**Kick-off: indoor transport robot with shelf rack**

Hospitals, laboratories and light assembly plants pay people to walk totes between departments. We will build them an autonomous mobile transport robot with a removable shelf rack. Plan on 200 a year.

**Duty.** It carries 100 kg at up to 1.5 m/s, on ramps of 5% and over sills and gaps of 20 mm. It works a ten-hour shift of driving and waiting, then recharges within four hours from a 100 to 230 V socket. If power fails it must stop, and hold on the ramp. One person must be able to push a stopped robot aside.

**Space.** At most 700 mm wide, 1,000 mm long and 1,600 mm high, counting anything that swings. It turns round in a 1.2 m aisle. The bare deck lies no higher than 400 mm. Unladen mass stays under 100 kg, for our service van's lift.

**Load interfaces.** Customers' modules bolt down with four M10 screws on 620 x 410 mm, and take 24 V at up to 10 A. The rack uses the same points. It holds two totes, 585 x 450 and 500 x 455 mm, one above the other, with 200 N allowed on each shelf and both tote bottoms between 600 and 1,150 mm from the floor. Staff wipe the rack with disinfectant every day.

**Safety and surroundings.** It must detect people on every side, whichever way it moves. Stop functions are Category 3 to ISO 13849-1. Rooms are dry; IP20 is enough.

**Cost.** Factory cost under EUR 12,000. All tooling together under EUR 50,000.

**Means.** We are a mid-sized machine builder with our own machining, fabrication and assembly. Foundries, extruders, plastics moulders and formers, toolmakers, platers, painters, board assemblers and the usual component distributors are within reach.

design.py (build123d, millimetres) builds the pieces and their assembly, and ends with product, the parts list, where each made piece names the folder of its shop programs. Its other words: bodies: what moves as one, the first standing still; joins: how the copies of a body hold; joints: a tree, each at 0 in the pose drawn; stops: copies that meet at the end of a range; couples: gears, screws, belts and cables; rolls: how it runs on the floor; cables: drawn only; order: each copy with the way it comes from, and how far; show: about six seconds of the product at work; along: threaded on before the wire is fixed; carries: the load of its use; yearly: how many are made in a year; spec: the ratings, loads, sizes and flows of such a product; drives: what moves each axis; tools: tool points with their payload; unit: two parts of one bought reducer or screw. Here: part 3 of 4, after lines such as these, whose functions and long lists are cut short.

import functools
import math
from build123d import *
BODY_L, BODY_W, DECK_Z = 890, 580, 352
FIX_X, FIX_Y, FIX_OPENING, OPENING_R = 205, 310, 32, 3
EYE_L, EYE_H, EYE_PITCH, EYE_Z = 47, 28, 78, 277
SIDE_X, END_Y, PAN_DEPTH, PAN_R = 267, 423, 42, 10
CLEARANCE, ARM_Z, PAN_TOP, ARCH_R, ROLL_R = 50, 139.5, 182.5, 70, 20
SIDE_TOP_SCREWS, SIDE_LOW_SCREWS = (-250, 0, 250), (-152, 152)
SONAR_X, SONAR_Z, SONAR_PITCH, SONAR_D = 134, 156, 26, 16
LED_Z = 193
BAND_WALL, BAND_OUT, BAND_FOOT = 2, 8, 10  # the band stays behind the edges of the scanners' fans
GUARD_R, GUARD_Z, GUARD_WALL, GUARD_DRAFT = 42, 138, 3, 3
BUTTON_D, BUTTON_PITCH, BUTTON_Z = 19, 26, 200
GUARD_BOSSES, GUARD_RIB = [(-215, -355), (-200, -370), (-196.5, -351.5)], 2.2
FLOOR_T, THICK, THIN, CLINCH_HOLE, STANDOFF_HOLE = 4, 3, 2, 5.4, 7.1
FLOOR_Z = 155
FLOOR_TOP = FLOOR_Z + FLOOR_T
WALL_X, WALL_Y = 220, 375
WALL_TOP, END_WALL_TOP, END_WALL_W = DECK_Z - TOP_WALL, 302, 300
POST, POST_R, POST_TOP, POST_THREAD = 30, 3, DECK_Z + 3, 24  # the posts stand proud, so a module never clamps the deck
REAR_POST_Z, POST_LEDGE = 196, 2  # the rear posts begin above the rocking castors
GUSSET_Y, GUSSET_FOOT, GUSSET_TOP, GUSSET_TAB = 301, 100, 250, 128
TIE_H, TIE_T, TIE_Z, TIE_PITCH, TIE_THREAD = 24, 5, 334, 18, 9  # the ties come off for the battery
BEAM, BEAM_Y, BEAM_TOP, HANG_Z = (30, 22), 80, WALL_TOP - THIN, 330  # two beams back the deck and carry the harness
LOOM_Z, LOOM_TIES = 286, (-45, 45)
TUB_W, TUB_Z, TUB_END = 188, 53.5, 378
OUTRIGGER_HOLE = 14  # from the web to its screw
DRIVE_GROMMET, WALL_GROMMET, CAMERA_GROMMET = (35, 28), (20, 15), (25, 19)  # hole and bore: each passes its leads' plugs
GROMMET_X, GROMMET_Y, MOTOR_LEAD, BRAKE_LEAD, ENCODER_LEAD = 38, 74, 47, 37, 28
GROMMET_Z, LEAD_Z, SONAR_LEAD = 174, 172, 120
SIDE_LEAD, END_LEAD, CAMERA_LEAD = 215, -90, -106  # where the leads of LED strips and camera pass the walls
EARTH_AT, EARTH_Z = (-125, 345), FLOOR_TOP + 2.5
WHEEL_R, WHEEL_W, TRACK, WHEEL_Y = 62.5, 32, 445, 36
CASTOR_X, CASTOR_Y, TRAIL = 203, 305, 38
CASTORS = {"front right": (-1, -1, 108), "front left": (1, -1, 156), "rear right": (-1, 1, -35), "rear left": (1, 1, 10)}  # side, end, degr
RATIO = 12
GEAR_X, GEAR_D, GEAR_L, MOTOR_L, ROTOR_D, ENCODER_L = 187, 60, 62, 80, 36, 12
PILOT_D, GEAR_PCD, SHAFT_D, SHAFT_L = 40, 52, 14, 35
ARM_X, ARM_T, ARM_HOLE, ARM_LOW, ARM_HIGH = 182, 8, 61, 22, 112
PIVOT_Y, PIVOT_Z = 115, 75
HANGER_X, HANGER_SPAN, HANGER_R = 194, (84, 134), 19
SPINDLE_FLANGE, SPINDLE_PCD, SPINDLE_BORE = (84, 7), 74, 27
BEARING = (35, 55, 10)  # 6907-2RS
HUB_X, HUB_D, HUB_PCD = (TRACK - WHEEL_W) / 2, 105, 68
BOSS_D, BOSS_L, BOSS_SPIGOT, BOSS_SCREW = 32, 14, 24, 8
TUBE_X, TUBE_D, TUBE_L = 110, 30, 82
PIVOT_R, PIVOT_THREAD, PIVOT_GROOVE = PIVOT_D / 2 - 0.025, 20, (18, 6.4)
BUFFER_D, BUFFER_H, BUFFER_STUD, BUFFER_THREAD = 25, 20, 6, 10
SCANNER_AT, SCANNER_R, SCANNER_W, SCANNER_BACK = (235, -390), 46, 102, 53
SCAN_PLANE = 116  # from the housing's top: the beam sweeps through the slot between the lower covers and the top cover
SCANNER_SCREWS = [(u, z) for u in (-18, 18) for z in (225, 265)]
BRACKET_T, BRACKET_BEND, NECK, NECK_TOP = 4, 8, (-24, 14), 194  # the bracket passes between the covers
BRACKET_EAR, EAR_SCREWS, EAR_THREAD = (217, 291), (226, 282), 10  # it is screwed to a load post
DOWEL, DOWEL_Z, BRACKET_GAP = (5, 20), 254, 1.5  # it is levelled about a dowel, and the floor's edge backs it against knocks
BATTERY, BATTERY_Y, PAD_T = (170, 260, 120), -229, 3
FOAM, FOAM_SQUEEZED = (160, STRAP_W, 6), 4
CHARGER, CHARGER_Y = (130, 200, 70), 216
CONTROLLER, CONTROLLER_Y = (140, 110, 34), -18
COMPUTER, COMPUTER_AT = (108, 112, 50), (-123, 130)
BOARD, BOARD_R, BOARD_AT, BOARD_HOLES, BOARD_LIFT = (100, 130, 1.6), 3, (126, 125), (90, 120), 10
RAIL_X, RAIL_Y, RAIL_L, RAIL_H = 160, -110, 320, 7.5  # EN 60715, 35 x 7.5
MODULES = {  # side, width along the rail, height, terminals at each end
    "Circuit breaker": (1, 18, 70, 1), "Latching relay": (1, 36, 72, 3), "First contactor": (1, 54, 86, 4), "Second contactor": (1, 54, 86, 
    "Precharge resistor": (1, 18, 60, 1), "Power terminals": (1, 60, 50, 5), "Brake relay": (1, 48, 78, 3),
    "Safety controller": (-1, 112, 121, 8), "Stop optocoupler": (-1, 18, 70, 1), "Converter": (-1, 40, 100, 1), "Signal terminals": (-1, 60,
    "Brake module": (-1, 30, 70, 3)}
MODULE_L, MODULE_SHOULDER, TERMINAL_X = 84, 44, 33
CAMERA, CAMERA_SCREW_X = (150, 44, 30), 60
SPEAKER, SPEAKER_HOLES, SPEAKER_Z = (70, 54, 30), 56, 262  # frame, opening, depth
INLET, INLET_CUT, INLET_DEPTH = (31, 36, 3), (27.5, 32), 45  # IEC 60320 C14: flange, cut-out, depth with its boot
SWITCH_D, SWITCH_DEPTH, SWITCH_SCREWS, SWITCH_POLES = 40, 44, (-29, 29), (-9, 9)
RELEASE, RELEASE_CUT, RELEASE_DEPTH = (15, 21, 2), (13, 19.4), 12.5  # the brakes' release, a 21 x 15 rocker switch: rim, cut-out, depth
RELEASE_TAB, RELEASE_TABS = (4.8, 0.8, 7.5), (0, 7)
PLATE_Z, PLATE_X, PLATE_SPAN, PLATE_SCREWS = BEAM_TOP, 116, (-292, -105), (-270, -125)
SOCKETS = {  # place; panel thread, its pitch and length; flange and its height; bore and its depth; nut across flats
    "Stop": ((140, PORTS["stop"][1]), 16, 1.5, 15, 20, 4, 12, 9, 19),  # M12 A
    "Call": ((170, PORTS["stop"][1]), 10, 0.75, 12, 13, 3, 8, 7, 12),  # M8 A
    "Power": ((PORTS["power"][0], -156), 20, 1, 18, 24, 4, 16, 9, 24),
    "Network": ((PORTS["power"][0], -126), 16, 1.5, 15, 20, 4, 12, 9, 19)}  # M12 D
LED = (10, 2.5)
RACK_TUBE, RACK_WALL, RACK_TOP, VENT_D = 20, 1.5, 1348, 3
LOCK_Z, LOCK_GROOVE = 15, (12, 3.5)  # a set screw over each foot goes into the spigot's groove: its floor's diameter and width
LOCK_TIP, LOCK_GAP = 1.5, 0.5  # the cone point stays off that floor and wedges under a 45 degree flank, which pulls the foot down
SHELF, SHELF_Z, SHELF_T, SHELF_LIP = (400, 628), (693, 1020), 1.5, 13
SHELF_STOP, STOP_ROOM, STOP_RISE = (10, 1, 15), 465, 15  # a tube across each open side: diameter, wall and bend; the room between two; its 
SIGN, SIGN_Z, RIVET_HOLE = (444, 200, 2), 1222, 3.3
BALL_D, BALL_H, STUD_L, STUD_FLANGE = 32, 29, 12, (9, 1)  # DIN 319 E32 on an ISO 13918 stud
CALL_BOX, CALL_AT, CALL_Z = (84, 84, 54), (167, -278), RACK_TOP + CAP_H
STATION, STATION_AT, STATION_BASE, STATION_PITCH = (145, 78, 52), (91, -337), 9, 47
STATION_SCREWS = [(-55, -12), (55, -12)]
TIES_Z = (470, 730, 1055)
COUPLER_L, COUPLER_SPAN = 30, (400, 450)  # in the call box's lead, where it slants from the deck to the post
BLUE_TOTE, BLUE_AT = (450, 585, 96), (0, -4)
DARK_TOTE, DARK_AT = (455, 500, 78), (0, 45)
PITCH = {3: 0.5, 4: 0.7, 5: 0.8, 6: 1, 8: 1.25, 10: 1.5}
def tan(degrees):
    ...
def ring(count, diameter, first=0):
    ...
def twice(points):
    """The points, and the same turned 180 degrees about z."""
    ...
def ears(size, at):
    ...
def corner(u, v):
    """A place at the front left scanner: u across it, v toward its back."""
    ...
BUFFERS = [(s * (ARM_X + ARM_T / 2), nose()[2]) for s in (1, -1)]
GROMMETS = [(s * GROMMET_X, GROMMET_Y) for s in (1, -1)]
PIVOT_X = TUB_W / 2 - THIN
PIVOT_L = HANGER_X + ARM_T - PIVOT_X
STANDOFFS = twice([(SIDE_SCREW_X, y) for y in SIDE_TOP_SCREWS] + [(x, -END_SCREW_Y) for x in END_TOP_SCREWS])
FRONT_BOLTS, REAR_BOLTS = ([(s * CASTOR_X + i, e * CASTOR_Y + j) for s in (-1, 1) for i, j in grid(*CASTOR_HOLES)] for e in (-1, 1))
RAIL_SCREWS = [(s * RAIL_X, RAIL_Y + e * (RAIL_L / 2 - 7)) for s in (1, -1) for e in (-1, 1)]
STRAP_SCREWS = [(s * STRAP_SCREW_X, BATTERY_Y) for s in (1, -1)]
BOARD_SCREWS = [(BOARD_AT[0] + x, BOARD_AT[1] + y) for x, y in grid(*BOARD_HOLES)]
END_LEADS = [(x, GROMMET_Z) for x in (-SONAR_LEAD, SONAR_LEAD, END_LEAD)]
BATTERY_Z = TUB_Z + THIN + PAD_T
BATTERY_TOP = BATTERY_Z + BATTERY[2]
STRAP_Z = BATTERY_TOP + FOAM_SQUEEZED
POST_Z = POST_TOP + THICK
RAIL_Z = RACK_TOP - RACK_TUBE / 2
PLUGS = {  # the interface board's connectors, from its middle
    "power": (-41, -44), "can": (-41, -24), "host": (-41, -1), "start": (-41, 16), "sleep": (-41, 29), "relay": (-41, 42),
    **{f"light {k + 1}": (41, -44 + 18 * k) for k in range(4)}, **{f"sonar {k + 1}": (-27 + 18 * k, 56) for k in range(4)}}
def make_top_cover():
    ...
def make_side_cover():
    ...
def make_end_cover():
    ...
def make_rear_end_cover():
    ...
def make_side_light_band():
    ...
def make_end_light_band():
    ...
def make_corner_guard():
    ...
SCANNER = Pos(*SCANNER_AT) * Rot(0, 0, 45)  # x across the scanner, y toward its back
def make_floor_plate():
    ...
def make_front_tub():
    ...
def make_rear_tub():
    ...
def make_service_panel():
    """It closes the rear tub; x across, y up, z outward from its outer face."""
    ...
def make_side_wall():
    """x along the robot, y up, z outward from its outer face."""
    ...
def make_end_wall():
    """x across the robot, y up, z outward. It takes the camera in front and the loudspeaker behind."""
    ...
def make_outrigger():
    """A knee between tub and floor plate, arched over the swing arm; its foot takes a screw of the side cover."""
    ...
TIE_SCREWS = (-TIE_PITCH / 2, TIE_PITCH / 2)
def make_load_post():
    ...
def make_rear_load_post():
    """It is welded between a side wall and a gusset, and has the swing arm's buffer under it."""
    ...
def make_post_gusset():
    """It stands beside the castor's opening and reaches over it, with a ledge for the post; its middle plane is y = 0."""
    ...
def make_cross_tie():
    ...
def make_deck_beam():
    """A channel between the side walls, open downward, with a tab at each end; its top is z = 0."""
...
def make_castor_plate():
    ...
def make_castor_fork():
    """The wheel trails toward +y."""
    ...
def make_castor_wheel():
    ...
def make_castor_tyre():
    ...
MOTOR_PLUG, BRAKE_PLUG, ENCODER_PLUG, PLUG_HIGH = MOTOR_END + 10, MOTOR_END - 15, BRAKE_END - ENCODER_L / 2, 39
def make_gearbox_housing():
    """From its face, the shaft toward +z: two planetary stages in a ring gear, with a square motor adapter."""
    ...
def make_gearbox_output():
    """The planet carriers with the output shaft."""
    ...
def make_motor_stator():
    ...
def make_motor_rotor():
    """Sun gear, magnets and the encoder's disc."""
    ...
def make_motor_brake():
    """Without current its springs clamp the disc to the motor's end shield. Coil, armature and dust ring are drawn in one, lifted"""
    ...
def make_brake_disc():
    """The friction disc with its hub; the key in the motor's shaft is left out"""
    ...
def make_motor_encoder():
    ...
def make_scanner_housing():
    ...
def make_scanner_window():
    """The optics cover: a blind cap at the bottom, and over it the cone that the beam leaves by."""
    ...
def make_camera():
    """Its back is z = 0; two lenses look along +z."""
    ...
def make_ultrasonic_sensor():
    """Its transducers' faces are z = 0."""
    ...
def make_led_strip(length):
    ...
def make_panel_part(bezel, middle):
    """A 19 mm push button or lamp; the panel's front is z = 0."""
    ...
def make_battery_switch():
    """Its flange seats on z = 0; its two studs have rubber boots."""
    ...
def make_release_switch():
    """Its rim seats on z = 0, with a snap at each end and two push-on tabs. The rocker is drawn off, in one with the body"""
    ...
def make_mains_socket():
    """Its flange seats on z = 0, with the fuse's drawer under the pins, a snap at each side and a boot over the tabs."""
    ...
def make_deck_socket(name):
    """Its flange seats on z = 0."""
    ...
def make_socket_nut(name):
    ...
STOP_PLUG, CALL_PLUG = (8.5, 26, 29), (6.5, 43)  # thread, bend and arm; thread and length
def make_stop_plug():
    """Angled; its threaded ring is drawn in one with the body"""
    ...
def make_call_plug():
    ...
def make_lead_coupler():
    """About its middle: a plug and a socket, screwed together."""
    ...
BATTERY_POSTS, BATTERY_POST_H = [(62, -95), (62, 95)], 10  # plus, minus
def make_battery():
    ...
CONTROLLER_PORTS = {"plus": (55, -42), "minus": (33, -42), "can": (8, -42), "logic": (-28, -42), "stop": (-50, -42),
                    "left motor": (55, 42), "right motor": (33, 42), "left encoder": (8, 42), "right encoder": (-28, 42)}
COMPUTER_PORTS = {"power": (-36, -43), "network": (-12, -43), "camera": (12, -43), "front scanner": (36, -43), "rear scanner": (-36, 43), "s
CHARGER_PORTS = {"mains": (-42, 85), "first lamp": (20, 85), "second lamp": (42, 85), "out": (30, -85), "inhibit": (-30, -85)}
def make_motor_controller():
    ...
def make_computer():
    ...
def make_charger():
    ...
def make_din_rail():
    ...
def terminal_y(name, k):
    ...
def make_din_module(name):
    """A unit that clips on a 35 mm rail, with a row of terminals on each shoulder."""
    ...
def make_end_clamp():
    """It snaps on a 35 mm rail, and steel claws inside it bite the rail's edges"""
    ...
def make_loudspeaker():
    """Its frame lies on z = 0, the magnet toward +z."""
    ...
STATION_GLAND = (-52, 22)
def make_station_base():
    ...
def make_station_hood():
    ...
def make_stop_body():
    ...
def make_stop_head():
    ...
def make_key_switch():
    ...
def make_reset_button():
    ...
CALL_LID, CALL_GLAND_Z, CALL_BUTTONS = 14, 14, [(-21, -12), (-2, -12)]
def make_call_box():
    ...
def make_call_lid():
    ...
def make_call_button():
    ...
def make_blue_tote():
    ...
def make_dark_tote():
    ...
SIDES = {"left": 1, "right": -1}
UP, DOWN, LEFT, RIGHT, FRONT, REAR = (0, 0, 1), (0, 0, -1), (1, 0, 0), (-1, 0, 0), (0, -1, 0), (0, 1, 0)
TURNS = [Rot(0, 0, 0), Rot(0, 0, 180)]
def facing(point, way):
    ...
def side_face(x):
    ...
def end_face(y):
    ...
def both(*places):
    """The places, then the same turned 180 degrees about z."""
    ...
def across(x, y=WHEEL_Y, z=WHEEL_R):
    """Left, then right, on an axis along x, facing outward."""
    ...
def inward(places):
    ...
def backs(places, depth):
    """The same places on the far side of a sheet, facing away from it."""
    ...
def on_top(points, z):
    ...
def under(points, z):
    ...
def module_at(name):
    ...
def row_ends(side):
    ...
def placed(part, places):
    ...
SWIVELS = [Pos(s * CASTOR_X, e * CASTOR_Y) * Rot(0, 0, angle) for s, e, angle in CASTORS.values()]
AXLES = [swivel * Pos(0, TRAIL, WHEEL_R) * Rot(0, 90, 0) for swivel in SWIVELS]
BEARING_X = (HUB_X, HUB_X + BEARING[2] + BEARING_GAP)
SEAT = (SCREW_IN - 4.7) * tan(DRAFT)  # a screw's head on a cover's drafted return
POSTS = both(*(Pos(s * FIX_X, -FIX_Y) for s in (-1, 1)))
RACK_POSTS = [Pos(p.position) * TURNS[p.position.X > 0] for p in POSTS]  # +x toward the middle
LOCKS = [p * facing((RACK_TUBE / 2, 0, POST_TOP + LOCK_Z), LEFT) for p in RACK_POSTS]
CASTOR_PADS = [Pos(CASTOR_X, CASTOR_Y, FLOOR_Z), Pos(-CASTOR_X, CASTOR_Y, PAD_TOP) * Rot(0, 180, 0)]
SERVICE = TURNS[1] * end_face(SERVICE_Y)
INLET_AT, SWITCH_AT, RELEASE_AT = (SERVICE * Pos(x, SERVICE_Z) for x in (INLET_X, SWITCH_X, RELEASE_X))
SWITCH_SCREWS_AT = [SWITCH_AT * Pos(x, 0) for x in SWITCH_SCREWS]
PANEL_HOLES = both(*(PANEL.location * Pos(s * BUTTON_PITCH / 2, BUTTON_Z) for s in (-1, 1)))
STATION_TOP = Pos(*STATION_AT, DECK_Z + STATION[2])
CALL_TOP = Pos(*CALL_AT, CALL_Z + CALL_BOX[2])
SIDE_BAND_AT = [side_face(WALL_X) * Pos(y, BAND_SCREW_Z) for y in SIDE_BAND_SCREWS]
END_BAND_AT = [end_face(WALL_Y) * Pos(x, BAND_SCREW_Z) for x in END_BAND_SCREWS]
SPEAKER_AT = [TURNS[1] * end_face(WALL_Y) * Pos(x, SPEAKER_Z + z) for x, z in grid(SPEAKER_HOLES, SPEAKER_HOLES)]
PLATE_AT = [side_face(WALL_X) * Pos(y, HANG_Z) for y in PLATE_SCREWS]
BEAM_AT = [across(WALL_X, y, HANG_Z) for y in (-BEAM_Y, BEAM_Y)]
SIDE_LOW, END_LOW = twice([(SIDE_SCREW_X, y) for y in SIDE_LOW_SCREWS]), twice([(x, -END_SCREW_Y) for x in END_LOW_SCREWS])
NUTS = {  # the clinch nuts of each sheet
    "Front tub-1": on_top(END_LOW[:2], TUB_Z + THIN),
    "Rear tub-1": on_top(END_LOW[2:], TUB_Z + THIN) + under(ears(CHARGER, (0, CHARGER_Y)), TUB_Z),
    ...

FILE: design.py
BAND_STANDOFFS = {f"{wall} wall-{k}": [turn * at * Pos(0, 0, -THIN) for at in places] for k, turn in enumerate(TURNS, 1) for wall, places in (("Side", SIDE_BAND_AT), ("End", END_BAND_AT))}
WALL_GROMMETS = both(*(end_face(WALL_Y - THIN) * Pos(*at) for at in END_LEADS), side_face(WALL_X - THIN) * Pos(SIDE_LEAD, GROMMET_Z))
RIVETS = [p * facing((0, -RACK_TUBE / 2 - SIGN[2], SIGN_Z), FRONT) for p in POSTS]
STOP_PLUG_AT, CALL_PLUG_AT = ((*SOCKETS[name][0], PLATE_Z + SOCKETS[name][5] - plug[0]) for name, plug in (("Stop", STOP_PLUG), ("Call", CALL_PLUG)))
UP_POST = (FIX_X - RACK_TUBE / 2 - 2.5, 2.5 - FIX_Y - RACK_TUBE / 2)
SLANT = Vector(*CALL_PLUG_AT[:2], COUPLER_SPAN[0]), Vector(*UP_POST, COUPLER_SPAN[1])
COUPLER = facing((SLANT[0] + SLANT[1]) / 2, SLANT[1] - SLANT[0])

if __name__ == "__main__":
    m4, m4_short, m4_flanged = make_button_screw(4, 8), make_button_screw(4, 6), make_flange_screw(8)
    assembly = Compound(children=[
        Pos() * make_floor_plate(),  # Floor plate-1
        Pos() * make_front_tub(),  # Front tub-1
        TURNS[1] * make_rear_tub(),  # Rear tub-1
        *placed(make_outrigger(), both(*(Pos(0, y - OUTRIGGER_HOLE) for y in SIDE_LOW_SCREWS))),  # Outrigger
        SERVICE * make_service_panel(),  # Service panel-1
        *placed(make_pivot_hanger(), [Pos(s * (HANGER_X + ARM_T / 2), 0) for s in SIDES.values()]),  # Pivot hanger
        *placed(make_post_gusset(), [Pos(0, GUSSET_Y) * turn for turn in TURNS]),  # Post gusset
        *placed(make_load_post(), POSTS[:2]),  # Load post
        *placed(make_rear_load_post(), POSTS[2:]),  # Rear load post
        *placed(make_weld_nut(8), on_top(FRONT_BOLTS, FLOOR_TOP)),  # Castor nut
        *placed(make_side_wall(), both(side_face(WALL_X))),  # Side wall
        *placed(make_end_wall(), both(end_face(WALL_Y))),  # End wall
        *placed(make_cross_tie(), both(end_face(FIX_Y + POST / 2) * Pos(0, TIE_Z))),  # Cross tie
        *placed(make_cap_screw(5, 12), [p * facing((x, -POST / 2 - TIE_T, TIE_Z), FRONT) for p in POSTS for x in TIE_SCREWS]),  # Tie screw, thread lock
        *placed(make_deck_beam(), [Pos(0, y, BEAM_TOP) for y in (-BEAM_Y, BEAM_Y)]),  # Deck beam
        *placed(m4, [at for ends in BEAM_AT for at in ends]),  # Beam screw, thread lock
        *placed(make_loom_tie(), [side_face(x) * Pos(y, 0) for y in (-BEAM_Y, BEAM_Y) for x in LOOM_TIES]),  # Loom tie
        *placed(make_clinch_nut(), [at for places in NUTS.values() for at in places]),  # Clinch nut
        *placed(sleeve(4, STANDOFF_HOLE, BAND_OUT), [at for places in BAND_STANDOFFS.values() for at in places]),  # Band standoff

        *placed(make_castor_plate(), [Pos(s * CASTOR_X, e * CASTOR_Y) for s, e, _ in CASTORS.values()]),  # Castor plate
        *placed(make_castor_fork(), SWIVELS),  # Castor fork
        *placed(make_castor_wheel(), AXLES),  # Castor wheel
        *placed(make_castor_tyre(), AXLES),  # Castor tyre
        *placed(make_hex_bolt(16), under(FRONT_BOLTS, FLOOR_Z - THICK)),  # Castor bolt, thread lock
        *placed(make_hex_bolt(10), under(REAR_BOLTS, FLOOR_Z - THICK)),  # Pad bolt, thread lock

        Pos(ARM_X, 0) * make_left_swing_arm(),  # Left swing arm-1
        Pos(-ARM_X, 0) * make_right_swing_arm(),  # Right swing arm-1
        *placed(make_castor_pad(), CASTOR_PADS),  # Castor pad
        *placed(make_pivot_tube(), across(TUBE_X, PIVOT_Y, PIVOT_Z)),  # Pivot tube
        *placed(make_bush(), inward(across(TUBE_X, PIVOT_Y, PIVOT_Z)) + across(TUBE_X + TUBE_L, PIVOT_Y, PIVOT_Z)),  # Pivot bush
        *placed(make_pivot_boss(), across(TUB_W / 2, PIVOT_Y, PIVOT_Z)),  # Pivot boss
        *placed(make_set_screw(6), under([(s * (TUB_W / 2 + BOSS_SCREW), PIVOT_Y) for s in SIDES.values()], PIVOT_Z - PIVOT_GROOVE[0] / 2 - 6)),  # Pivot set screw, thread lock
        *placed(make_pivot_shaft(), across(PIVOT_X, PIVOT_Y, PIVOT_Z)),  # Pivot shaft
        *placed(sleeve(8.4, 24, 2), across(PIVOT_X + PIVOT_L, PIVOT_Y, PIVOT_Z)),  # Pivot washer
        *placed(make_cap_screw(8, 16), across(PIVOT_X + PIVOT_L + 2, PIVOT_Y, PIVOT_Z)),  # Pivot screw, thread lock
        *placed(make_buffer(), on_top(BUFFERS, FLOOR_Z)),  # Rubber buffer
        *placed(make_buffer(), [p * Pos(0, 0, REAR_POST_Z) for p in POSTS[2:]]),  # Pad buffer
        *placed(make_gearbox_housing(), across(GEAR_X)),  # Gearbox housing
        *placed(make_gearbox_output(), across(GEAR_X)),  # Gearbox output shaft
        *placed(make_motor_stator(), across(GEAR_X)),  # Motor stator
        *placed(make_motor_rotor(), across(GEAR_X)),  # Motor rotor
        *placed(make_motor_brake(), across(GEAR_X)),  # Motor brake
        *placed(make_brake_disc(), across(GEAR_X)),  # Brake disc
        *placed(make_motor_encoder(), across(GEAR_X)),  # Motor encoder
        *placed(make_key(), across(GEAR_X)),  # Shaft key
        *placed(make_spindle(), across(GEAR_X)),  # Spindle
        *placed(make_cap_screw(5, 20), [a * Pos(*p) for a in across(GEAR_X + FLANGE_TOP) for p in ring(4, GEAR_PCD, 45)]),  # Gearbox screw, thread lock
        *placed(make_cap_screw(5, 16), [a * Pos(*p) for a in across(GEAR_X + FLANGE_TOP) for p in ring(6, SPINDLE_PCD)]),  # Spindle screw, thread lock
        *placed(sleeve(BEARING[0], 44.9, BEARING[2]), [a for x in BEARING_X for a in across(x)]),  # Wheel bearing inner ring
        *placed(sleeve(45.1, BEARING[1], BEARING[2]), [a for x in BEARING_X for a in across(x)]),  # Wheel bearing outer ring
        *placed(make_circlip(), across(HUB_X + BEARING_SPAN + 0.05)),  # Circlip
        *placed(make_wheel_hub(), across(HUB_X)),  # Wheel hub
        *placed(make_wheel_tread(), across(HUB_X)),  # Wheel tread
        *placed(make_drive_flange(), across(HUB_X + CAP_Z)),  # Drive flange
        *placed(make_button_screw(5, 12), [a * Pos(*p) for a in across(HUB_X + WHEEL_W) for p in ring(6, HUB_PCD)]),  # Flange screw, thread lock

        *placed(make_battery_pad(), [Pos(0, BATTERY_Y, TUB_Z + THIN)]),  # Battery pad
        Pos(0, BATTERY_Y, BATTERY_Z) * make_battery(),  # Battery-1
        *placed(make_battery_stop(), [Pos(0, BATTERY_Y, FLOOR_TOP) * turn for turn in TURNS]),  # Battery stop
        Pos(0, BATTERY_Y) * make_battery_strap(),  # Battery strap-1
        Pos(0, BATTERY_Y, STRAP_Z - FOAM[2]) * make_strap_pad(),  # Strap pad-1
        *placed(m4_short, on_top(STRAP_SCREWS, FLOOR_TOP + THIN)),  # Strap screw, thread lock
        Pos(0, CHARGER_Y, TUB_Z + THIN) * make_charger(),  # Charger-1
        Pos(0, CONTROLLER_Y, FLOOR_TOP) * make_motor_controller(),  # Motor controller-1
        Pos(*COMPUTER_AT, FLOOR_TOP) * make_computer(),  # Computer-1
        *placed(m4, on_top(ears(CHARGER, (0, CHARGER_Y)), TUB_Z + THIN + THICK) + on_top(ears(CONTROLLER, (0, CONTROLLER_Y)) + ears(COMPUTER, COMPUTER_AT), FLOOR_TOP + THICK)),  # Unit screw, thread lock
        *placed(make_din_rail(), [Pos(s * RAIL_X, RAIL_Y, FLOOR_TOP) for s in SIDES.values()]),  # DIN rail
        *placed(m4_short, on_top(RAIL_SCREWS, FLOOR_TOP + 1)),  # Rail screw, thread lock
        Pos(module_at("Circuit breaker")) * make_din_module("Circuit breaker"),  # Circuit breaker-1
        Pos(module_at("Latching relay")) * make_din_module("Latching relay"),  # Latching relay-1
        *placed(make_din_module("First contactor"), [Pos(module_at(f"{n} contactor")) for n in ("First", "Second")]),  # Stop contactor
        Pos(module_at("Precharge resistor")) * make_din_module("Precharge resistor"),  # Precharge resistor-1
        Pos(module_at("Brake relay")) * make_din_module("Brake relay"),  # Brake relay-1
        Pos(module_at("Power terminals")) * make_din_module("Power terminals"),  # Power terminals-1
        Pos(module_at("Safety controller")) * make_din_module("Safety controller"),  # Safety controller-1
        Pos(module_at("Stop optocoupler")) * make_din_module("Stop optocoupler"),  # Stop optocoupler-1
        Pos(module_at("Converter")) * make_din_module("Converter"),  # Converter-1
        Pos(module_at("Signal terminals")) * make_din_module("Signal terminals"),  # Signal terminals-1
        Pos(module_at("Router")) * make_din_module("Router"),  # Router-1
        Pos(module_at("Brake module")) * make_din_module("Brake module"),  # Brake module-1
        *placed(make_end_clamp(), [at for s in SIDES.values() for at in row_ends(s)]),  # End clamp
        *placed(make_standoff(3, 5.5, BOARD_LIFT), on_top(BOARD_SCREWS, FLOOR_TOP)),  # Board standoff
        Pos(*BOARD_AT, FLOOR_TOP + BOARD_LIFT) * make_interface_board(),  # Interface board-1
        *placed(make_button_screw(3, 6), on_top(BOARD_SCREWS, FLOOR_TOP + BOARD_LIFT + BOARD[2])),  # Board screw, thread lock
        *placed(make_grommet(*DRIVE_GROMMET, FLOOR_T), on_top(GROMMETS, FLOOR_Z)),  # Grommet
        *placed(make_grommet(*WALL_GROMMET, THIN), WALL_GROMMETS),  # Wall grommet
        end_face(WALL_Y - THIN) * Pos(CAMERA_LEAD, EYE_Z) * make_grommet(*CAMERA_GROMMET, THIN),  # Camera grommet-1
        INLET_AT * make_mains_socket(),  # Mains socket-1
        SWITCH_AT * make_battery_switch(),  # Battery switch-1
        RELEASE_AT * make_release_switch(),  # Brake release switch-1
        *placed(m4, [at * Pos(0, 0, THICK) for at in SWITCH_SCREWS_AT]),  # Switch screw, thread lock
        Pos(*EARTH_AT, FLOOR_TOP) * make_ring_terminal(),  # Earth terminal-1
        Pos(*EARTH_AT, FLOOR_TOP + 0.8) * sleeve(4.1, 7.6, 0.9),  # Earth spring washer-1
        Pos(*EARTH_AT, FLOOR_TOP + 1.7) * m4_short,  # Earth screw-1
        end_face(WALL_Y) * Pos(0, EYE_Z) * make_camera(),  # Camera-1
        *placed(m4_flanged, [facing((x, THIN - WALL_Y, EYE_Z), REAR) for x in (-CAMERA_SCREW_X, CAMERA_SCREW_X)]),  # Camera screw
        end_face(THIN - WALL_Y) * Pos(0, SPEAKER_Z) * make_loudspeaker(),  # Loudspeaker-1
        *placed(m4, backs(SPEAKER_AT, THIN + THICK)),  # Speaker screw, thread lock
        *placed(make_scanner_bracket(), both(SCANNER)),  # Scanner bracket
        *placed(make_dowel(), both(facing((EAR_X, -FIX_Y, DOWEL_Z), LEFT))),  # Bracket dowel
        *placed(make_scanner_housing(), both(SCANNER)),  # Laser scanner
        *placed(make_scanner_window(), both(SCANNER)),  # Scanner window
        *placed(make_button_screw(5, 10), both(*(SCANNER * facing((u, SCANNER_BACK + BRACKET_T, z), REAR) for u, z in SCANNER_SCREWS))),  # Scanner screw, thread lock
        *placed(make_cap_screw(6, 12), both(*(facing((EAR_X, -FIX_Y, z), LEFT) for z in EAR_SCREWS))),  # Bracket screw, thread lock
        Pos() * make_connector_plate(),  # Connector plate-1
        *placed(m4, PLATE_AT),  # Plate screw, thread lock
        Pos(*SOCKETS["Stop"][0], PLATE_Z) * make_deck_socket("Stop"),  # Stop socket-1
        Pos(*SOCKETS["Stop"][0], PLATE_Z - THICK - 3) * make_socket_nut("Stop"),  # Stop socket nut-1
        Pos(*SOCKETS["Call"][0], PLATE_Z) * make_deck_socket("Call"),  # Call socket-1
        Pos(*SOCKETS["Call"][0], PLATE_Z - THICK - 3) * make_socket_nut("Call"),  # Call socket nut-1
        Pos(*SOCKETS["Power"][0], PLATE_Z) * make_deck_socket("Power"),  # Power socket-1
        Pos(*SOCKETS["Power"][0], PLATE_Z - THICK - 3) * make_socket_nut("Power"),  # Power socket nut-1
        Pos(*SOCKETS["Network"][0], PLATE_Z) * make_deck_socket("Network"),  # Network socket-1
        Pos(*SOCKETS["Network"][0], PLATE_Z - THICK - 3) * make_socket_nut("Network"),  # Network socket nut-1

        *placed(make_corner_guard(), TURNS),  # Corner guard
        *placed(make_tapping_screw(), under(twice(GUARD_BOSSES), FLOOR_Z)),  # Guard screw
        *placed(make_panel_part(2, 1.5), PANEL_HOLES[:2]),  # Panel button
        *placed(make_panel_part(2, 3), PANEL_HOLES[2:]),  # Charge lamp
        *placed(sleeve(BUTTON_D, 24, 3, -GUARD_WALL - 3), PANEL_HOLES),  # Panel nut
        *placed(make_standoff(4, 7, 20), on_top(STANDOFFS, FLOOR_TOP)),  # Cover standoff
        *placed(make_side_cover(), both(side_face(SIDE_X - PAN_DEPTH))),  # Side cover
        end_face(END_Y - PAN_DEPTH) * make_end_cover(),  # End cover-1
        TURNS[1] * end_face(END_Y - PAN_DEPTH) * make_rear_end_cover(),  # Rear end cover-1
        *placed(make_ultrasonic_sensor(), both(*(end_face(END_Y) * Pos(s * SONAR_X, SONAR_Z) for s in (-1, 1)))),  # Ultrasonic sensor
        *placed(m4_flanged, on_top(STANDOFFS, PAN_TOP - SEAT)),  # Upper cover screw
        *placed(m4_flanged, under(SIDE_LOW + END_LOW, CLEARANCE + SEAT)),  # Lower cover screw
        *placed(make_led_strip(2 * FIX_Y - POST), both(side_face(WALL_X) * Pos(0, LED_Z))),  # Side LED strip
        *placed(make_led_strip(END_WALL_W - 12), both(end_face(WALL_Y) * Pos(0, LED_Z))),  # End LED strip
        *placed(make_side_light_band(), both(side_face(WALL_X))),  # Side light band
        *placed(make_end_light_band(), both(end_face(WALL_Y))),  # End light band
        *placed(m4_flanged, both(*(at * Pos(0, 0, BAND_OUT) for at in SIDE_BAND_AT + END_BAND_AT))),  # Band screw
        Pos() * make_top_cover(),  # Top cover-1
        Pos(*STATION_AT, DECK_Z) * make_station_base(),  # Button box base-1
        Pos(*STATION_AT, DECK_Z) * make_station_hood(),  # Button box hood-1
        STATION_TOP * make_stop_body(),  # Emergency stop body-1
        STATION_TOP * make_stop_head(),  # Emergency stop button-1
        STATION_TOP * Pos(-STATION_PITCH, 0) * make_key_switch(),  # Mode switch-1
        STATION_TOP * Pos(STATION_PITCH, 0) * make_reset_button(),  # Reset button-1
        *placed(make_flange_screw(10), under([(STATION_AT[0] + x, STATION_AT[1] + y) for x, y in STATION_SCREWS], WALL_TOP)),  # Button box screw
        Pos(STOP_PLUG_AT) * make_stop_plug(),  # Stop plug-1
        Pos(CALL_PLUG_AT) * make_call_plug(),  # Call plug-1

        *placed(make_rack_foot(), [p * Pos(0, 0, POST_TOP) for p in POSTS]),  # Rack foot
        *placed(make_rack_post(), [p * Pos(0, 0, POST_Z) for p in RACK_POSTS]),  # Rack post
        *placed(make_rack_spigot(), [p * Pos(0, 0, POST_TOP) for p in POSTS]),  # Rack spigot
        *placed(make_weld_nut(6), LOCKS),  # Rack nut
        *placed(make_cone_screw(10), [at * Pos(0, 0, LOCK_GROOVE[0] / 2 + LOCK_GAP + 10 - RACK_TUBE / 2) for at in LOCKS]),  # Rack screw, thread lock
        *placed(make_tube_cap(), [p * Pos(0, 0, RACK_TOP) for p in POSTS]),  # Post cap
        *placed(make_shelf(), [Pos(0, 0, z) for z in SHELF_Z]),  # Shelf
        *placed(make_shelf_stop(), both(*(Pos(FIX_X + RACK_TUBE / 2, 0, z + STOP_RISE) for z in SHELF_Z))),  # Shelf stop
        *placed(make_cross_rail(), both(Pos(0, -FIX_Y, RAIL_Z))),  # Cross rail
        *placed(make_long_rail(), both(Pos(FIX_X, 0, RAIL_Z) * Rot(0, 0, 90))),  # Long rail
        Pos(0, 0, RACK_TOP) * make_box_gusset(),  # Box gusset-1
        *placed(make_weld_stud(), [p * facing((0, -RACK_TUBE / 2, RAIL_Z), FRONT) for p in POSTS]),  # Weld stud
        *placed(make_ball_knob(), [p * facing((0, -RACK_TUBE / 2 - STUD_FLANGE[1], RAIL_Z), FRONT) for p in POSTS]),  # Ball bumper
        *placed(make_sign(), both(end_face(FIX_Y + RACK_TUBE / 2) * Pos(0, SIGN_Z))),  # Sign
        *placed(make_rivet_body(), RIVETS),  # Sign rivet
        *placed(make_rivet_mandrel(), [at * Pos(0, 0, RIVET_BREAK - RIVET_GRIP) for at in RIVETS]),  # Rivet mandrel
        Pos(*CALL_AT, CALL_Z) * make_call_box(),  # Call box-1
        CALL_TOP * Pos(0, 0, -CALL_LID) * make_call_lid(),  # Call box lid-1
        *placed(make_call_button(), [CALL_TOP * Pos(*p) for p in CALL_BUTTONS]),  # Call button
        *placed(m4_flanged, under(CALL_THREADS, RACK_TOP)),  # Call box screw
        COUPLER * make_lead_coupler(),  # Lead coupler-1
        *placed(make_post_tie(), [Pos(FIX_X, -FIX_Y, z) for z in TIES_Z]),  # Cable tie
        Pos(*BLUE_AT, SHELF_Z[0]) * make_blue_tote(),  # Blue tote-1
        Pos(*DARK_AT, SHELF_Z[1]) * make_dark_tote(),  # Dark tote-1
    ])


# ---------------------------------------------------------------- wiring

def lead(d, colour, *corners, first="frame"):
    """A cable through its corners, each rounded to 3.3 diameters."""
    p = [Vector(c) for c in corners]
    ways = [(b - a).normalized() for a, b in zip(p, p[1:])]
    through = [[first, p[0], ways[0]]]
    for at, a, b in zip(p[1:], ways, ways[1:]):
        back = 3.3 * d * tan(a.get_angle(b) / 2)
        through += [["frame", at - a * back, a], ["frame", at + b * back, b]]
    through.append(["frame", p[-1], ways[-1]])
    return {"d": d, "finish": f"{colour} rubber", "through": [[body, list(at), list(way)] for body, at, way in through]}


def raised(point, z):
    return point[0], point[1], z


def arch(d, colour, a, b, z, *via):
    """Up from a, along at the height z, and down into b."""
    return lead(d, colour, a, raised(a, z), *((x, y, z) for x, y in via), raised(b, z), b)


def inner(name, k=0, end=-1):
    x, y, z = module_at(name)
    return x + end * MODULES[name][0] * TERMINAL_X, y + terminal_y(name, k), z + MODULE_SHOULDER - 5


def outer(name, k=0):
    return inner(name, k, 1)


def socket_on(at, size, port, z=FLOOR_TOP):
    return at[0] + port[0], at[1] + port[1], z + size[2] + 6


def controller(name):
    return socket_on((0, CONTROLLER_Y), CONTROLLER, CONTROLLER_PORTS[name])


def computer(name):
    return socket_on(COMPUTER_AT, COMPUTER, COMPUTER_PORTS[name])


def charger(name):
    return socket_on((0, CHARGER_Y), CHARGER, CHARGER_PORTS[name], TUB_Z + THIN)


def board(name):
    return BOARD_AT[0] + PLUGS[name][0], BOARD_AT[1] + PLUGS[name][1], FLOOR_TOP + BOARD_LIFT + BOARD[2]


def behind(k, depth, z=BUTTON_Z, aside=0):
    return raised(tuple((PANEL_HOLES[k] * Pos(aside, 0, -depth)).position), z)


def inlet(d, colour, start, turn, z, end, *via):
    """In through a wall, up at turn, along at the height z, and down into end."""
    return lead(d, colour, start, raised(turn, start[2]), raised(turn, z), *((x, y, z) for x, y in via), raised(end, z), end)


def strip_leads(wall, along, inward_by, z, plug, *via):
    """A strip's plus and its three colour returns, as two twin leads: down from its edge and in through a grommet."""
    for e, colour in ((-0.9, "white"), (0.9, "red")):
        start, low, turn, top = (tuple((wall * Pos(along + e, high, out)).position) for high, out in ((LED_Z - LED[0] / 2, 0.8), (LEAD_Z, 4.5), (LEAD_Z, -inward_by), (z + e, -inward_by)))
        *way, end = [(x + e, y + e, z + e) for x, y in (*via, board(plug)[:2])]
        yield lead(1.6, colour, start, low, turn, top, *way, end, raised(end, board(plug)[2]))


def lamp_leads(k, depth, z, port, *via):
    """Both cores of a charge lamp, side by side."""
    way = behind(k, 22), behind(k, depth), *((x, y, z) for x, y in via), raised(charger(port), z)
    for e, colour in ((-0.9, "white"), (0.9, "red")):
        *run, last = (Vector(at) + (e, -e, e) for at in way)
        yield lead(1.6, colour, *run, last, raised(tuple(last), charger(port)[2]))


def release_leads(z, *via):
    """From each tab of the release switch: sideways, up through the charger's bay, and side by side to the brake module."""
    for k, (e, colour) in enumerate(((-1.2, "white"), (1.2, "red"))):
        tab, end = RELEASE_AT * Pos(0, RELEASE_TABS[k], e - RELEASE_DEPTH - RELEASE_TAB[2] / 2), outer("Brake module", 2 - k)
        start, turn, rise = (tuple((tab * Pos(x, 0, deep)).position) for x, deep in ((-RELEASE_TAB[0] / 2, 0), (-10, 0), (-10, -8)))
        yield lead(2, colour, start, turn, raised(rise, FLOOR_Z - 10), *(raised(at, z + e) for at in (rise, *via, end)), end)


def over(y, *lanes):
    """The harness crosses the robot under a deck beam, clear of the ways by which battery and charger lift out."""
    return [(x, y) for x in lanes]


def drive_lead(d, colour, side, start, rise, top, end, *via):
    """From a plug on the gearmotor (its place along that, how far behind the axle, z), back and up to its lane in the floor's grommet, with slack for the arm's swing."""
    plug, behind_axle, z, lane = start
    x, lane, y = SIDES[side] * (GEAR_X + plug), SIDES[side] * lane, GROMMET_Y + rise
    return lead(d, colour, (x, WHEEL_Y + behind_axle, z), (x, y, z), (lane, y, FLOOR_Z - 10), (lane, y, top), *((*at, top) for at in via), raised(end, top), end, first=f"{side} arm")


def scanner_lead(d, colour, k, aside, run, z, end, *via):
    """Out of a scanner's back, past the load post, and on at the height z."""
    (x0, y0), (x1, y1) = (twice([corner(aside, v)])[k] for v in (SCANNER_BACK, run))
    return lead(d, colour, (x0, y0, SCANNER_OUT), (x1, y1, SCANNER_OUT), *((x, y, z) for x, y in via), raised(end, z), end)


def deck_lead(d, name, z, end, *via):
    start = (*SOCKETS[name][0], PLATE_Z - SOCKETS[name][3])
    return arch(d, "black", start, end, z, *via)


PLUS, MINUS = ((x, BATTERY_Y + y, BATTERY_TOP + BATTERY_POST_H) for x, y in BATTERY_POSTS)
SWITCH_IN, SWITCH_OUT = (tuple((SWITCH_AT * Pos(x, 10, 7 - SWITCH_DEPTH)).position) for x in SWITCH_POLES)
MAINS_OUT, EARTH_OUT = (tuple((INLET_AT * Pos(x, INLET_CUT[1] / 2 - 0.2, 5 - INLET_DEPTH + back)).position) for x, back in ((-4, 6), (8, 0)))
MOTOR_OUT, BRAKE_OUT = (MOTOR_PLUG, 10, WHEEL_R + PLUG_HIGH, MOTOR_LEAD), (BRAKE_PLUG, 8, WHEEL_R + PLUG_HIGH, BRAKE_LEAD)
ENCODER_OUT, SPEED_OUT = ((ENCODER_PLUG, 8, WHEEL_R + PLUG_HIGH - low, ENCODER_LEAD) for low in (0, 8))
SCANNER_OUT = BRACKET_EAR[1] + 6
SONAR_Y = END_Y - 16
STATION_OUT = (STATION_AT[0] + STATION_GLAND[0], STATION_AT[1] + STATION[1] / 2 + 18, DECK_Z + STATION_GLAND[1])
STOP_IN = (STOP_PLUG_AT[0], STOP_PLUG_AT[1] + STOP_PLUG[2], STOP_PLUG_AT[2] + STOP_PLUG[1])
CALL_OUT = raised(CALL_PLUG_AT, CALL_PLUG_AT[2] + CALL_PLUG[1])
CALL_IN = (CALL_AT[0] - CALL_BOX[0] / 2 - 18, CALL_AT[1], CALL_Z + CALL_GLAND_Z)
CAMERA_OUT = (-CAMERA[0] / 2, -WALL_Y - CAMERA[1] / 2, EYE_Z)

# Supply rails
#   Mains 230 V 2 A: fused inlet -> charger (24 V 15 A out) -> 20 A fused terminal -> the battery's side of the latching relay, so that it
#   charges with the robot off. The inlet's earth goes to a screw of its own in the floor plate, on a seat masked from the coat.
#   Battery 24 V, 43 A rated and 96 A peak in all: battery (120 A peak) -> 63 A breaker, which passes that peak for over a minute
#   -> battery switch -> latching relay; 10 mm2, return by the power terminals.
#   Drive 24 V, 2 x 13.5 A rated, 2 x 40 A peak: latching relay -> first pole of two stop contactors in series -> motor controller.
#   The second contactor closes 0.5 s after the first, once the resistor across it has charged the controller's capacitors.
#   Module 24 V 10 A: latching relay -> 10 A fused terminal -> second pole of both stop contactors -> deck power socket.
#   Logic 24 V 6 A: latching relay -> 10 A fused terminal -> converter -> fused signal terminals -> safety controller, scanners, router,
#   computer, interface board, and the motor controller's logic and encoders, which so keep counting through a stop.
#   Start 24 V 2 A: the battery's side of the latching relay -> 2 A fused terminal -> the start button's second pole -> set coil.
#   The interface board resets the relay after shutting down.
#   Brakes 24 V, 2 x 0.38 A to lift and half that to hold: two safe outputs of the safety controller -> brake module -> each coil.
#   For pushing the robot, the release switch has the module feed both coils from the 2 A start terminal instead, with the robot on or off.
# Loads and inputs
#   Each motor: 3 x 2.5 mm2 to the brake relay's changeover contacts, and the same on to its channel of the motor controller.
#   Dropped or without power, the relay shorts the windings through its resistors, with 38 A at top speed, and so stops the robot.
#   Each holding brake: 2 x 0.5 mm2 to its channel of the brake module. The safety controller lets it close at standstill, and 1 s after
#   a stop at the latest; without power it closes at once. The module reports the release switch, which keeps the contactors open.
#   Each encoder: one shielded cable to the motor controller, with the Hall sensors, and one to the safety controller, which switches
#   the scanners' fields with speed and direction and trips on overspeed.
#   Each scanner: supply, stop outputs and field inputs from the safety controller; its range data by RS-422 to the computer.
#   Stop button (2 NC), reset and mode switch: stop socket -> safety controller, which also takes the call socket and the charger's
#   inhibit contact, open while the mains is plugged in. It drops both contactors and the brake relay, and signals the motor controller
#   through the optocoupler. Its gateway gives the computer the call buttons, the mode and its state, by way of the router.
#   Camera, loudspeaker, router and interface board: computer. Deck network socket: router. Both charge lamps: charger.
#   LED strips, ultrasonic sensors, panel buttons and the motor controller's CAN: interface board.
#   At that board only leads of one pin-out share a kind of plug (JST VH, PH and XH), so a swapped lead does no harm.
# A cable of several cores is drawn to one terminal of each unit
cables = [
    arch(6.5, "red", PLUS, inner("Circuit breaker"), 223),
    arch(6.5, "red", outer("Circuit breaker"), SWITCH_IN, 251, (211, -150), (197, 200), (84, SWITCH_IN[1] + 7)),
    arch(6.5, "red", SWITCH_OUT, inner("Latching relay"), 276, (76, SWITCH_OUT[1] + 5), (103, 240), (112, -170)),
    arch(6.5, "red", outer("Latching relay"), inner("First contactor"), 252),
    arch(6.5, "red", outer("First contactor"), inner("Second contactor"), 250),
    arch(6.5, "red", outer("Second contactor"), controller("plus"), 268, (135, -93)),
    arch(6.5, "black", MINUS, inner("Power terminals"), 222, (93, -108)),
    arch(6.5, "black", outer("Power terminals"), controller("minus"), 228, (75, -30)),
    arch(3.5, "red", inner("Second contactor", 1), inner("Precharge resistor"), 214, (119, -109)),
    arch(3.5, "red", outer("Precharge resistor"), outer("Second contactor", 1), 214, (200, -111)),
    arch(4.5, "red", outer("Latching relay", 1), outer("Power terminals", 1), 217, (203, -195), (210, -80)),
    arch(4.5, "red", inner("Latching relay", 1), inner("Power terminals", 3), 214, (110, -190), (113, -60)),
    arch(7, "black", charger("out"), outer("Power terminals", 3), 242, (90, 65)),
    arch(6, "black", MAINS_OUT, charger("mains"), 152),
    lead(2.5, "green", EARTH_OUT, raised(EARTH_OUT, 170), (EARTH_AT[0] + 61, EARTH_AT[1], 169), (EARTH_AT[0] + 35, EARTH_AT[1], EARTH_Z), (EARTH_AT[0] + 17, EARTH_AT[1], EARTH_Z)),
    *lamp_leads(2, 37, 172, "first lamp"),
    *lamp_leads(3, 29, 172, "second lamp", (126, 310)),
    arch(3, "yellow", charger("inhibit"), outer("Safety controller", 2), 268, (-71, 85), (-199, -59), (-203, -190)),
    arch(5, "black", outer("Power terminals", 2), inner("First contactor", 2), 256),
    arch(5, "black", outer("First contactor", 2), inner("Second contactor", 2), 249),
    deck_lead(5, "Power", 253, outer("Second contactor", 2)),
    arch(5, "black", inner("Power terminals", 1), inner("Converter"), 291, *over(-BEAM_Y, 74, -92)),
    arch(5, "black", outer("Converter"), inner("Signal terminals"), 263),
    arch(4, "black", outer("Signal terminals"), outer("Safety controller", 7), 214, (-202, -118)),
    arch(4, "black", outer("Signal terminals", 4), outer("Router", 1), 222, (-198, -13)),
    arch(4, "black", outer("Signal terminals", 2), computer("power"), 230, (-205, -30), (-190, 40)),
    arch(4, "black", inner("Signal terminals", 2), controller("logic"), 215, (-53, -50)),
    arch(4, "black", inner("Signal terminals", 4), board("power"), 293, *over(BEAM_Y, -73, 60)),
    drive_lead(7, "orange", "left", MOTOR_OUT, 0, 250, outer("Brake relay", 2)),
    drive_lead(7, "orange", "right", MOTOR_OUT, 0, 250, outer("Brake relay", 1), (48, 43)),
    arch(7, "orange", inner("Brake relay", 2), controller("left motor"), 225),
    arch(7, "orange", inner("Brake relay", 1), controller("right motor"), 226, (98, 12)),
    drive_lead(5, "green", "left", ENCODER_OUT, -3, 216, controller("left encoder")),
    drive_lead(5, "green", "right", ENCODER_OUT, -3, 216, controller("right encoder")),
    drive_lead(4, "green", "left", SPEED_OUT, 4, 221, inner("Safety controller", 6), (-39, 2), (-96, -110)),
    drive_lead(4, "green", "right", SPEED_OUT, 4, 223, inner("Safety controller", 7), (-65, 8), (-114, -110)),
    drive_lead(4, "brown", "left", BRAKE_OUT, -8, 238, inner("Brake module", 1), (-20, 48)),
    drive_lead(4, "brown", "right", BRAKE_OUT, -8, 214, inner("Brake module", 2)),
    arch(4, "yellow", outer("Safety controller", 3), outer("Brake module"), 224, (-212, -185), (-212, 0)),
    arch(3, "red", tuple(Vector(inner("Power terminals", 4)) + (0, 2.5, 0)), inner("Brake module"), 242, (-60, -15)),
    *release_leads(214, (-110, 290), (-200, 205)),
    arch(3, "yellow", inner("Safety controller", 3), inner("First contactor", 3), 289, *over(-BEAM_Y - 9, -96, 98)),
    arch(3, "yellow", inner("Safety controller", 4), inner("Second contactor", 3), 321, *over(-BEAM_Y - 9, -104, 104)),
    arch(3, "yellow", inner("Safety controller", 5), inner("Brake relay"), 309, *over(-BEAM_Y + 6, -95, 68)),
    arch(3, "yellow", outer("Safety controller", 6), outer("Stop optocoupler"), 220),
    arch(3, "yellow", inner("Stop optocoupler"), controller("stop"), 212, (-87, -95)),
    arch(5, "blue", outer("Safety controller", 4), outer("Router"), 216, (-204, -160), (-211, -50)),
    deck_lead(5, "Stop", 310, inner("Safety controller", 1), *over(-BEAM_Y - 6, 104, -95)),
    deck_lead(3, "Call", 305, inner("Safety controller", 2), *over(-BEAM_Y - 4, 116, -104)),
    deck_lead(5, "Network", 303, inner("Router"), *over(-BEAM_Y, 179, -90)),
    scanner_lead(6, "yellow", 0, 0, 125, 316, inner("Safety controller"), (104, -200), *over(-BEAM_Y - 8, 95, -100)),
    scanner_lead(6, "yellow", 1, 0, 115, 296, outer("Safety controller"), (-168, 200), (-190, -190)),
    scanner_lead(4.5, "blue", 0, -12, 166, 298, computer("front scanner"), (123, -200), *over(BEAM_Y - 2, 101, -60)),
    scanner_lead(4.5, "blue", 1, -12, 112, 290, computer("rear scanner")),
    lead(4.5, "blue", CAMERA_OUT, *((CAMERA_LEAD, y, EYE_Z) for y in (CAMERA_OUT[1], -268)), (-93, 47, 248), raised(computer("camera"), 236), computer("camera")),
    lead(3, "black", (0, WALL_Y - THIN - SPEAKER[2], SPEAKER_Z), (0, 332, SPEAKER_Z), (-82, 304, SPEAKER_Z), raised(computer("sound"), SPEAKER_Z), computer("sound")),
    arch(5, "blue", inner("Router", 1), computer("network"), 252),
    arch(4, "blue", computer("board"), board("host"), 300, *over(BEAM_Y + 4, -71, 66)),
    arch(4, "purple", controller("can"), board("can"), 215, (34, -2)),
    arch(3, "grey", board("relay"), outer("Latching relay", 2), 237, (195, 110), (210, -170)),
    inlet(3, "grey", behind(0, 22, aside=-1), behind(0, 33, aside=-1), 304, board("start"), (-170, -333), *over(BEAM_Y - 2, -140, 75)),
    inlet(3, "red", behind(0, 22, aside=3.5), behind(0, 33, aside=3.5), 233, inner("Power terminals", 4), (-145, -345), (-128, -367), (94, -367), (112, -45)),
    arch(3, "red", outer("Power terminals", 4), inner("Latching relay", 2), 263, (144, -177)),
    inlet(3, "grey", behind(1, 22), behind(1, 63), 308, board("sleep"), *over(BEAM_Y, -127, 68)),
    *strip_leads(side_face(WALL_X), SIDE_LEAD, 11, 197, "light 4"),
    *strip_leads(TURNS[1] * side_face(WALL_X), SIDE_LEAD, 11, 289, "light 1", *over(BEAM_Y - 8, -191, 131)),
    *strip_leads(end_face(WALL_Y), END_LEAD, 21, 308, "light 2", (-146, -300), *over(BEAM_Y - 4, -100, 119)),
    *strip_leads(TURNS[1] * end_face(WALL_Y), END_LEAD, 23, 195, "light 3", (101, 280), (150, 170)),
    inlet(3, "grey", (-SONAR_LEAD, -SONAR_Y, LEAD_Z), (-SONAR_LEAD, -344), 314, board("sonar 1"), (-142, -300), *over(BEAM_Y + 7, -101, 81)),
    inlet(3, "grey", (SONAR_LEAD, -SONAR_Y, LEAD_Z), (SONAR_LEAD, -353), 259, board("sonar 2"), (212, -250), (168, 140)),
    inlet(3, "grey", (-SONAR_LEAD, SONAR_Y, LEAD_Z), (-SONAR_LEAD, 363), 194, board("sonar 3"), (75, 346), (97, 280)),
    inlet(3, "grey", (SONAR_LEAD, SONAR_Y, LEAD_Z), (SONAR_LEAD, 346), 196, board("sonar 4"), (121, 295)),
    lead(5, "grey", STATION_OUT, (STATION_OUT[0], -225, STATION_OUT[2]), (STOP_IN[0], -225, STOP_IN[2]), STOP_IN),
    lead(4, "black", CALL_OUT, SLANT[0], (COUPLER * Pos(0, 0, -COUPLER_L / 2)).position),
    lead(4, "black", (COUPLER * Pos(0, 0, COUPLER_L / 2)).position, SLANT[1], (*UP_POST, 1290), (CALL_IN[0] - 20, CALL_IN[1], 1290), (CALL_IN[0] - 20, *CALL_IN[1:]), CALL_IN),
]


# ---------------------------------------------------------------- product

def copies(name, *numbers):
    return [f"{name}-{k}" for k in numbers]


def first(name, count, start=1):
    return copies(name, *range(start, start + count))


def made(name, material, finish, **more):
    return {name: {"folder": name.lower().replace(" ", "_"), "material": material, "finish": finish, **more}}


def bought(what, material, finish, grams, **more):
    return {"bought": what, "material": material, "finish": finish, "grams": grams, **more}


def thread(male, d, start, end, pitch=None):
    return {"male": male, "d": d, "pitch": pitch or PITCH[d], "from": list(start), "to": list(end)}


def put(names, way=None, travel=60, **more):
    return {"put": [names] if isinstance(names, str) else names, **({"from": list(way), "travel": travel} if way else {}), **more}


def along(names, *path):
    return put(names, path=[list(move) for move in path])


def castor_bolts(k):
    across_wheel, bolts = SWIVELS[k].x_axis.direction, (FRONT_BOLTS + REAR_BOLTS)[4 * k:4 * k + 4]
    for name, at in zip(BOLT_COPIES[k], bolts):
        yield along(name, (0, 0, -21), across_wheel * math.copysign(33, (Vector(at) - SWIVELS[k].position).dot(across_wheel)), (0, 0, -150))


def axis_of(place):
    return list(place.z_axis.direction)


def with_nuts(sheet, *more):
    """A sheet takes its clinch nuts and standoffs on the press before it is fitted; their knurl sinks into it"""
    nuts = (along(nut, at.z_axis.direction * 8, SHEET_OPEN.get(sheet.split("-")[0], at.z_axis.direction * 110)) for nut, at in zip(NUT_COPIES.get(sheet, ()), NUTS.get(sheet, ())))
    standoffs = (put(standoff, -at.z_axis.direction, 30) for standoff, at in zip(STANDOFF_COPIES.get(sheet, ()), BAND_STANDOFFS.get(sheet, ())))
    return {"group": sheet.lower(), "steps": [put(sheet), *nuts, *standoffs, *more]}


def by_sheet(name, places):
    """The copies of a fastener, numbered through the sheets that they sit in."""
    return {sheet: first(name, len(places[sheet]), 1 + sum(len(before) for before in list(places.values())[:k])) for k, sheet in enumerate(places)}


def groups(*sheets):
    return [f"@{sheet.lower()}" for sheet in sheets]


def drive_steps(k, side, s):
    out, back, n = (s, 0, 0), (-s, 0, 0), 6 * (k - 1) + 1
    wheel = [put(f"Wheel hub-{k}"), put(f"Wheel tread-{k}", in_place="poured"),  # the tread is injected round the hub
             put([f"Wheel bearing inner ring-{k}", f"Wheel bearing outer ring-{k}"], back, 20), put([f"Wheel bearing inner ring-{k + 2}", f"Wheel bearing outer ring-{k + 2}"], out, 30)]
    return [{"group": f"{side} wheel", "steps": wheel},
            {"group": f"{side} drive", "steps": [
                put(f"{side.title()} swing arm-1"), put(f"Castor pad-{k}", REAR, 40), put(f"Pivot tube-{k}", back, 30), put(f"Pivot bush-{k}", back, 30), put(f"Pivot bush-{k + 2}", out, 30),
                put(f"Spindle-{k}", out, 20), put(first("Spindle screw, thread lock", 6, n), out, 20),
                put([f"{name}-{k}" for name in GEARMOTOR_PARTS], back, 70), put(first("Gearbox screw, thread lock", 4, 4 * k - 3), out, 30),
                put(f"@{side} wheel", out, 50), put(f"Circlip-{k}", out, 20), put(f"Drive flange-{k}", out, 50), put(first("Flange screw, thread lock", 6, n), out, 20)]},
            {"group": f"{side} pivot", "steps": [put(f"Pivot shaft-{k}"), put(f"Pivot washer-{k}", out, 20), put(f"Pivot screw, thread lock-{k}", out, 25)]},
            put(f"@{side} drive", DOWN, 200), put(f"@{side} pivot", out, 160)]  # the frame lies upside down, and the arm on its buffers


STEEL, PLATE_STEEL, STAINLESS, GREY = "mild steel S235", "structural steel S355", "stainless steel 304", "grey paint"
CASTOR = "swivel castor, top plate 77 x 63, 125 x 32 grey rubber tread, ball bearings, 100 kg"
GEARMOTOR = f"planetary gearbox {RATIO}:1 with brushless motor 24 V 250 W 3000 rpm, 0.8 N m rated and 2.4 peak, Hall sensors and 1024-line encoder with two outputs, keyed shaft, spring-applied brake 1 N m with coil 24 V 0.38 A"
GEARMOTOR_PARTS = ["Gearbox housing", "Gearbox output shaft", "Motor stator", "Motor rotor", "Motor brake", "Brake disc", "Motor encoder", "Shaft key"]
WHEEL_BEARING = "ball bearing 6907-2RS C3 35 x 55 x 10"
SCANNER_UNIT = f"safety laser scanner, 270 degrees, scan plane {SCAN_PLANE} from its base, 24 V 6 W (SICK S300)"
STATION_UNIT = "control station 145 x 78 x 52 with M4 brass inserts, emergency stop 2 NC, mode switch and reset button"
STATION_PARTS = ["Button box base-1", "Button box hood-1", "Emergency stop body-1", "Emergency stop button-1", "Mode switch-1", "Reset button-1"]
CALL_UNIT = "junction box 84 x 84 x 54 with M4 brass inserts, gland and two 12 mm push buttons 24 V"
RIVET = "blind rivet 3.2 x 8, dome, aluminium, grip 3.5 to 5, stainless mandrel"
PANEL_THREAD = [thread(True, BUTTON_D, (0, 0, 0), (0, 0, -12), 1)]
SOCKET_UNITS = {"Stop": ("panel socket IEC 61076-2-101 M12 A, 8 poles, 30 V 2 A", 21), "Call": ("panel socket IEC 61076-2-104 M8 A, 4 poles, 30 V 3 A", 8),
                "Power": ("panel socket M20 x 1, 4 female contacts, 24 V 10 A", 40), "Network": ("panel socket IEC 61076-2-101 M12 D, 4 poles, Ethernet", 21)}
FLANGED = {8: ["Upper cover screw", "Lower cover screw", "Band screw", "Camera screw"], 10: ["Button box screw"]}
NUT_COPIES, STANDOFF_COPIES = by_sheet("Clinch nut", NUTS), by_sheet("Band standoff", BAND_STANDOFFS)
BOLT_COPIES = [first(f"{name} bolt, thread lock", 4, start) for name in ("Castor", "Pad") for start in (1, 5)]  # by castor
END_COVERS = ["End cover-1", "Rear end cover-1"]
SHEET_OPEN = {"Connector plate": (0, 0, -30), "Deck beam": (0, 0, -30)}
RAIL_COPIES = {side: [f"Stop contactor-{1 + name.startswith('Second')}" if "contactor" in name else f"{name}-1" for name in MODULES if MODULES[name][0] == s] for side, s in SIDES.items()}

pieces = {
    **made("Top cover", "ABS", "#f1ece1 plastic"), **made("Side cover", "ABS", "#f1ece1 plastic"), **made("End cover", "ABS", "#f1ece1 plastic"), **made("Rear end cover", "ABS", "#f1ece1 plastic"),
    **made("Side light band", "PC", "#cfe9ff plastic"), **made("End light band", "PC", "#cfe9ff plastic"), **made("Corner guard", "PC-ABS", "black plastic"),
    **{name: piece for n in ("Front tub", "Rear tub", "Service panel", "Pivot boss", "Outrigger", "Load post", "Rear load post", "Side wall", "End wall")
       for name, piece in made(n, STEEL, GREY).items()},
    **{name: piece for n in ("Floor plate", "Post gusset", "Pivot hanger") for name, piece in made(n, PLATE_STEEL, GREY).items()},
    **{name: piece for n in ("Cross tie", "Deck beam", "Connector plate", "Battery strap", "Pivot tube") for name, piece in made(n, STEEL, "black paint").items()},
    **{name: piece for n in ("Left swing arm", "Right swing arm", "Castor pad", "Scanner bracket") for name, piece in made(n, PLATE_STEEL, "black paint").items()},
    **made("Strap pad", "foam", "black foam"),
    **made("Battery pad", "rubber EPDM", "black rubber"), **made("Battery stop", "rubber EPDM", "black rubber"), **made("Interface board", "FR4", "green"),
    **made("Pivot shaft", "steel C45", "zinc steel"), **made("Spindle", "steel C45", "blackened steel"), **made("Drive flange", "steel C45", "blackened steel"),
    **made("Wheel hub", "aluminium 6061-T6", "aluminium"), **made("Wheel tread", "TPU", "grey rubber"),
    **made("Rack spigot", "stainless steel 303", "stainless steel"),
    **{name: piece for n in ("Rack post", "Rack foot", "Long rail", "Cross rail", "Shelf", "Shelf stop", "Box gusset") for name, piece in made(n, STAINLESS, "stainless steel").items()},
    **made("Sign", "aluminium 5052-H32", "white paint"),

    "Castor plate": bought(CASTOR, "zinc steel", "zinc steel", 240), "Castor fork": bought(CASTOR, "zinc steel", "zinc steel", 380),
    "Castor wheel": bought(CASTOR, "PP", "dark grey plastic", 170), "Castor tyre": bought(CASTOR, "rubber", "#9a9c9c rubber", 210),
    "Gearbox housing": bought(GEARMOTOR, "steel", "steel", 620, threads=[thread(False, 5, (*p, 0), (*p, -12)) for p in ring(4, GEAR_PCD, 45)]),
    "Gearbox output shaft": bought(GEARMOTOR, "steel", "steel", 480), "Shaft key": bought(GEARMOTOR, "steel C45", "steel", 4),
    "Motor stator": bought(GEARMOTOR, "steel and copper", "black paint", 1050), "Motor rotor": bought(GEARMOTOR, "steel", "steel", 380),
    "Motor brake": bought(GEARMOTOR, "steel and copper", "zinc steel", 305), "Brake disc": bought(GEARMOTOR, "aluminium", "black paint", 25),
    "Motor encoder": bought(GEARMOTOR, "PA6", "black plastic", 60),
    "Wheel bearing inner ring": bought(WHEEL_BEARING, "bearing steel 100Cr6", "steel", 35), "Wheel bearing outer ring": bought(WHEEL_BEARING, "bearing steel 100Cr6", "steel", 42),
    "Circlip": bought("shaft circlip DIN 471 35 x 1.5, groove 33 x 1.6", "spring steel", "blackened spring steel", 4, flexible=True),
    "Pivot bush": bought("flanged plain bush 20 x 23 x 21.5, flange 30, plastic", "filled pa6 with solid lubricant", "dark grey plastic", 4),  # oversize as sold, drawn as pressed in
    "Pivot washer": bought("large washer ISO 7093 M8, 24 x 2, zinc steel", "mild steel", "zinc steel", 6),
    "Rubber buffer": bought("rubber buffer 25 x 20, stud M6 x 6 with locking patch", "rubber NR", "black rubber", 22, threads=[thread(True, 6, (0, 0, 0), (0, 0, BUFFER_STUD))]),
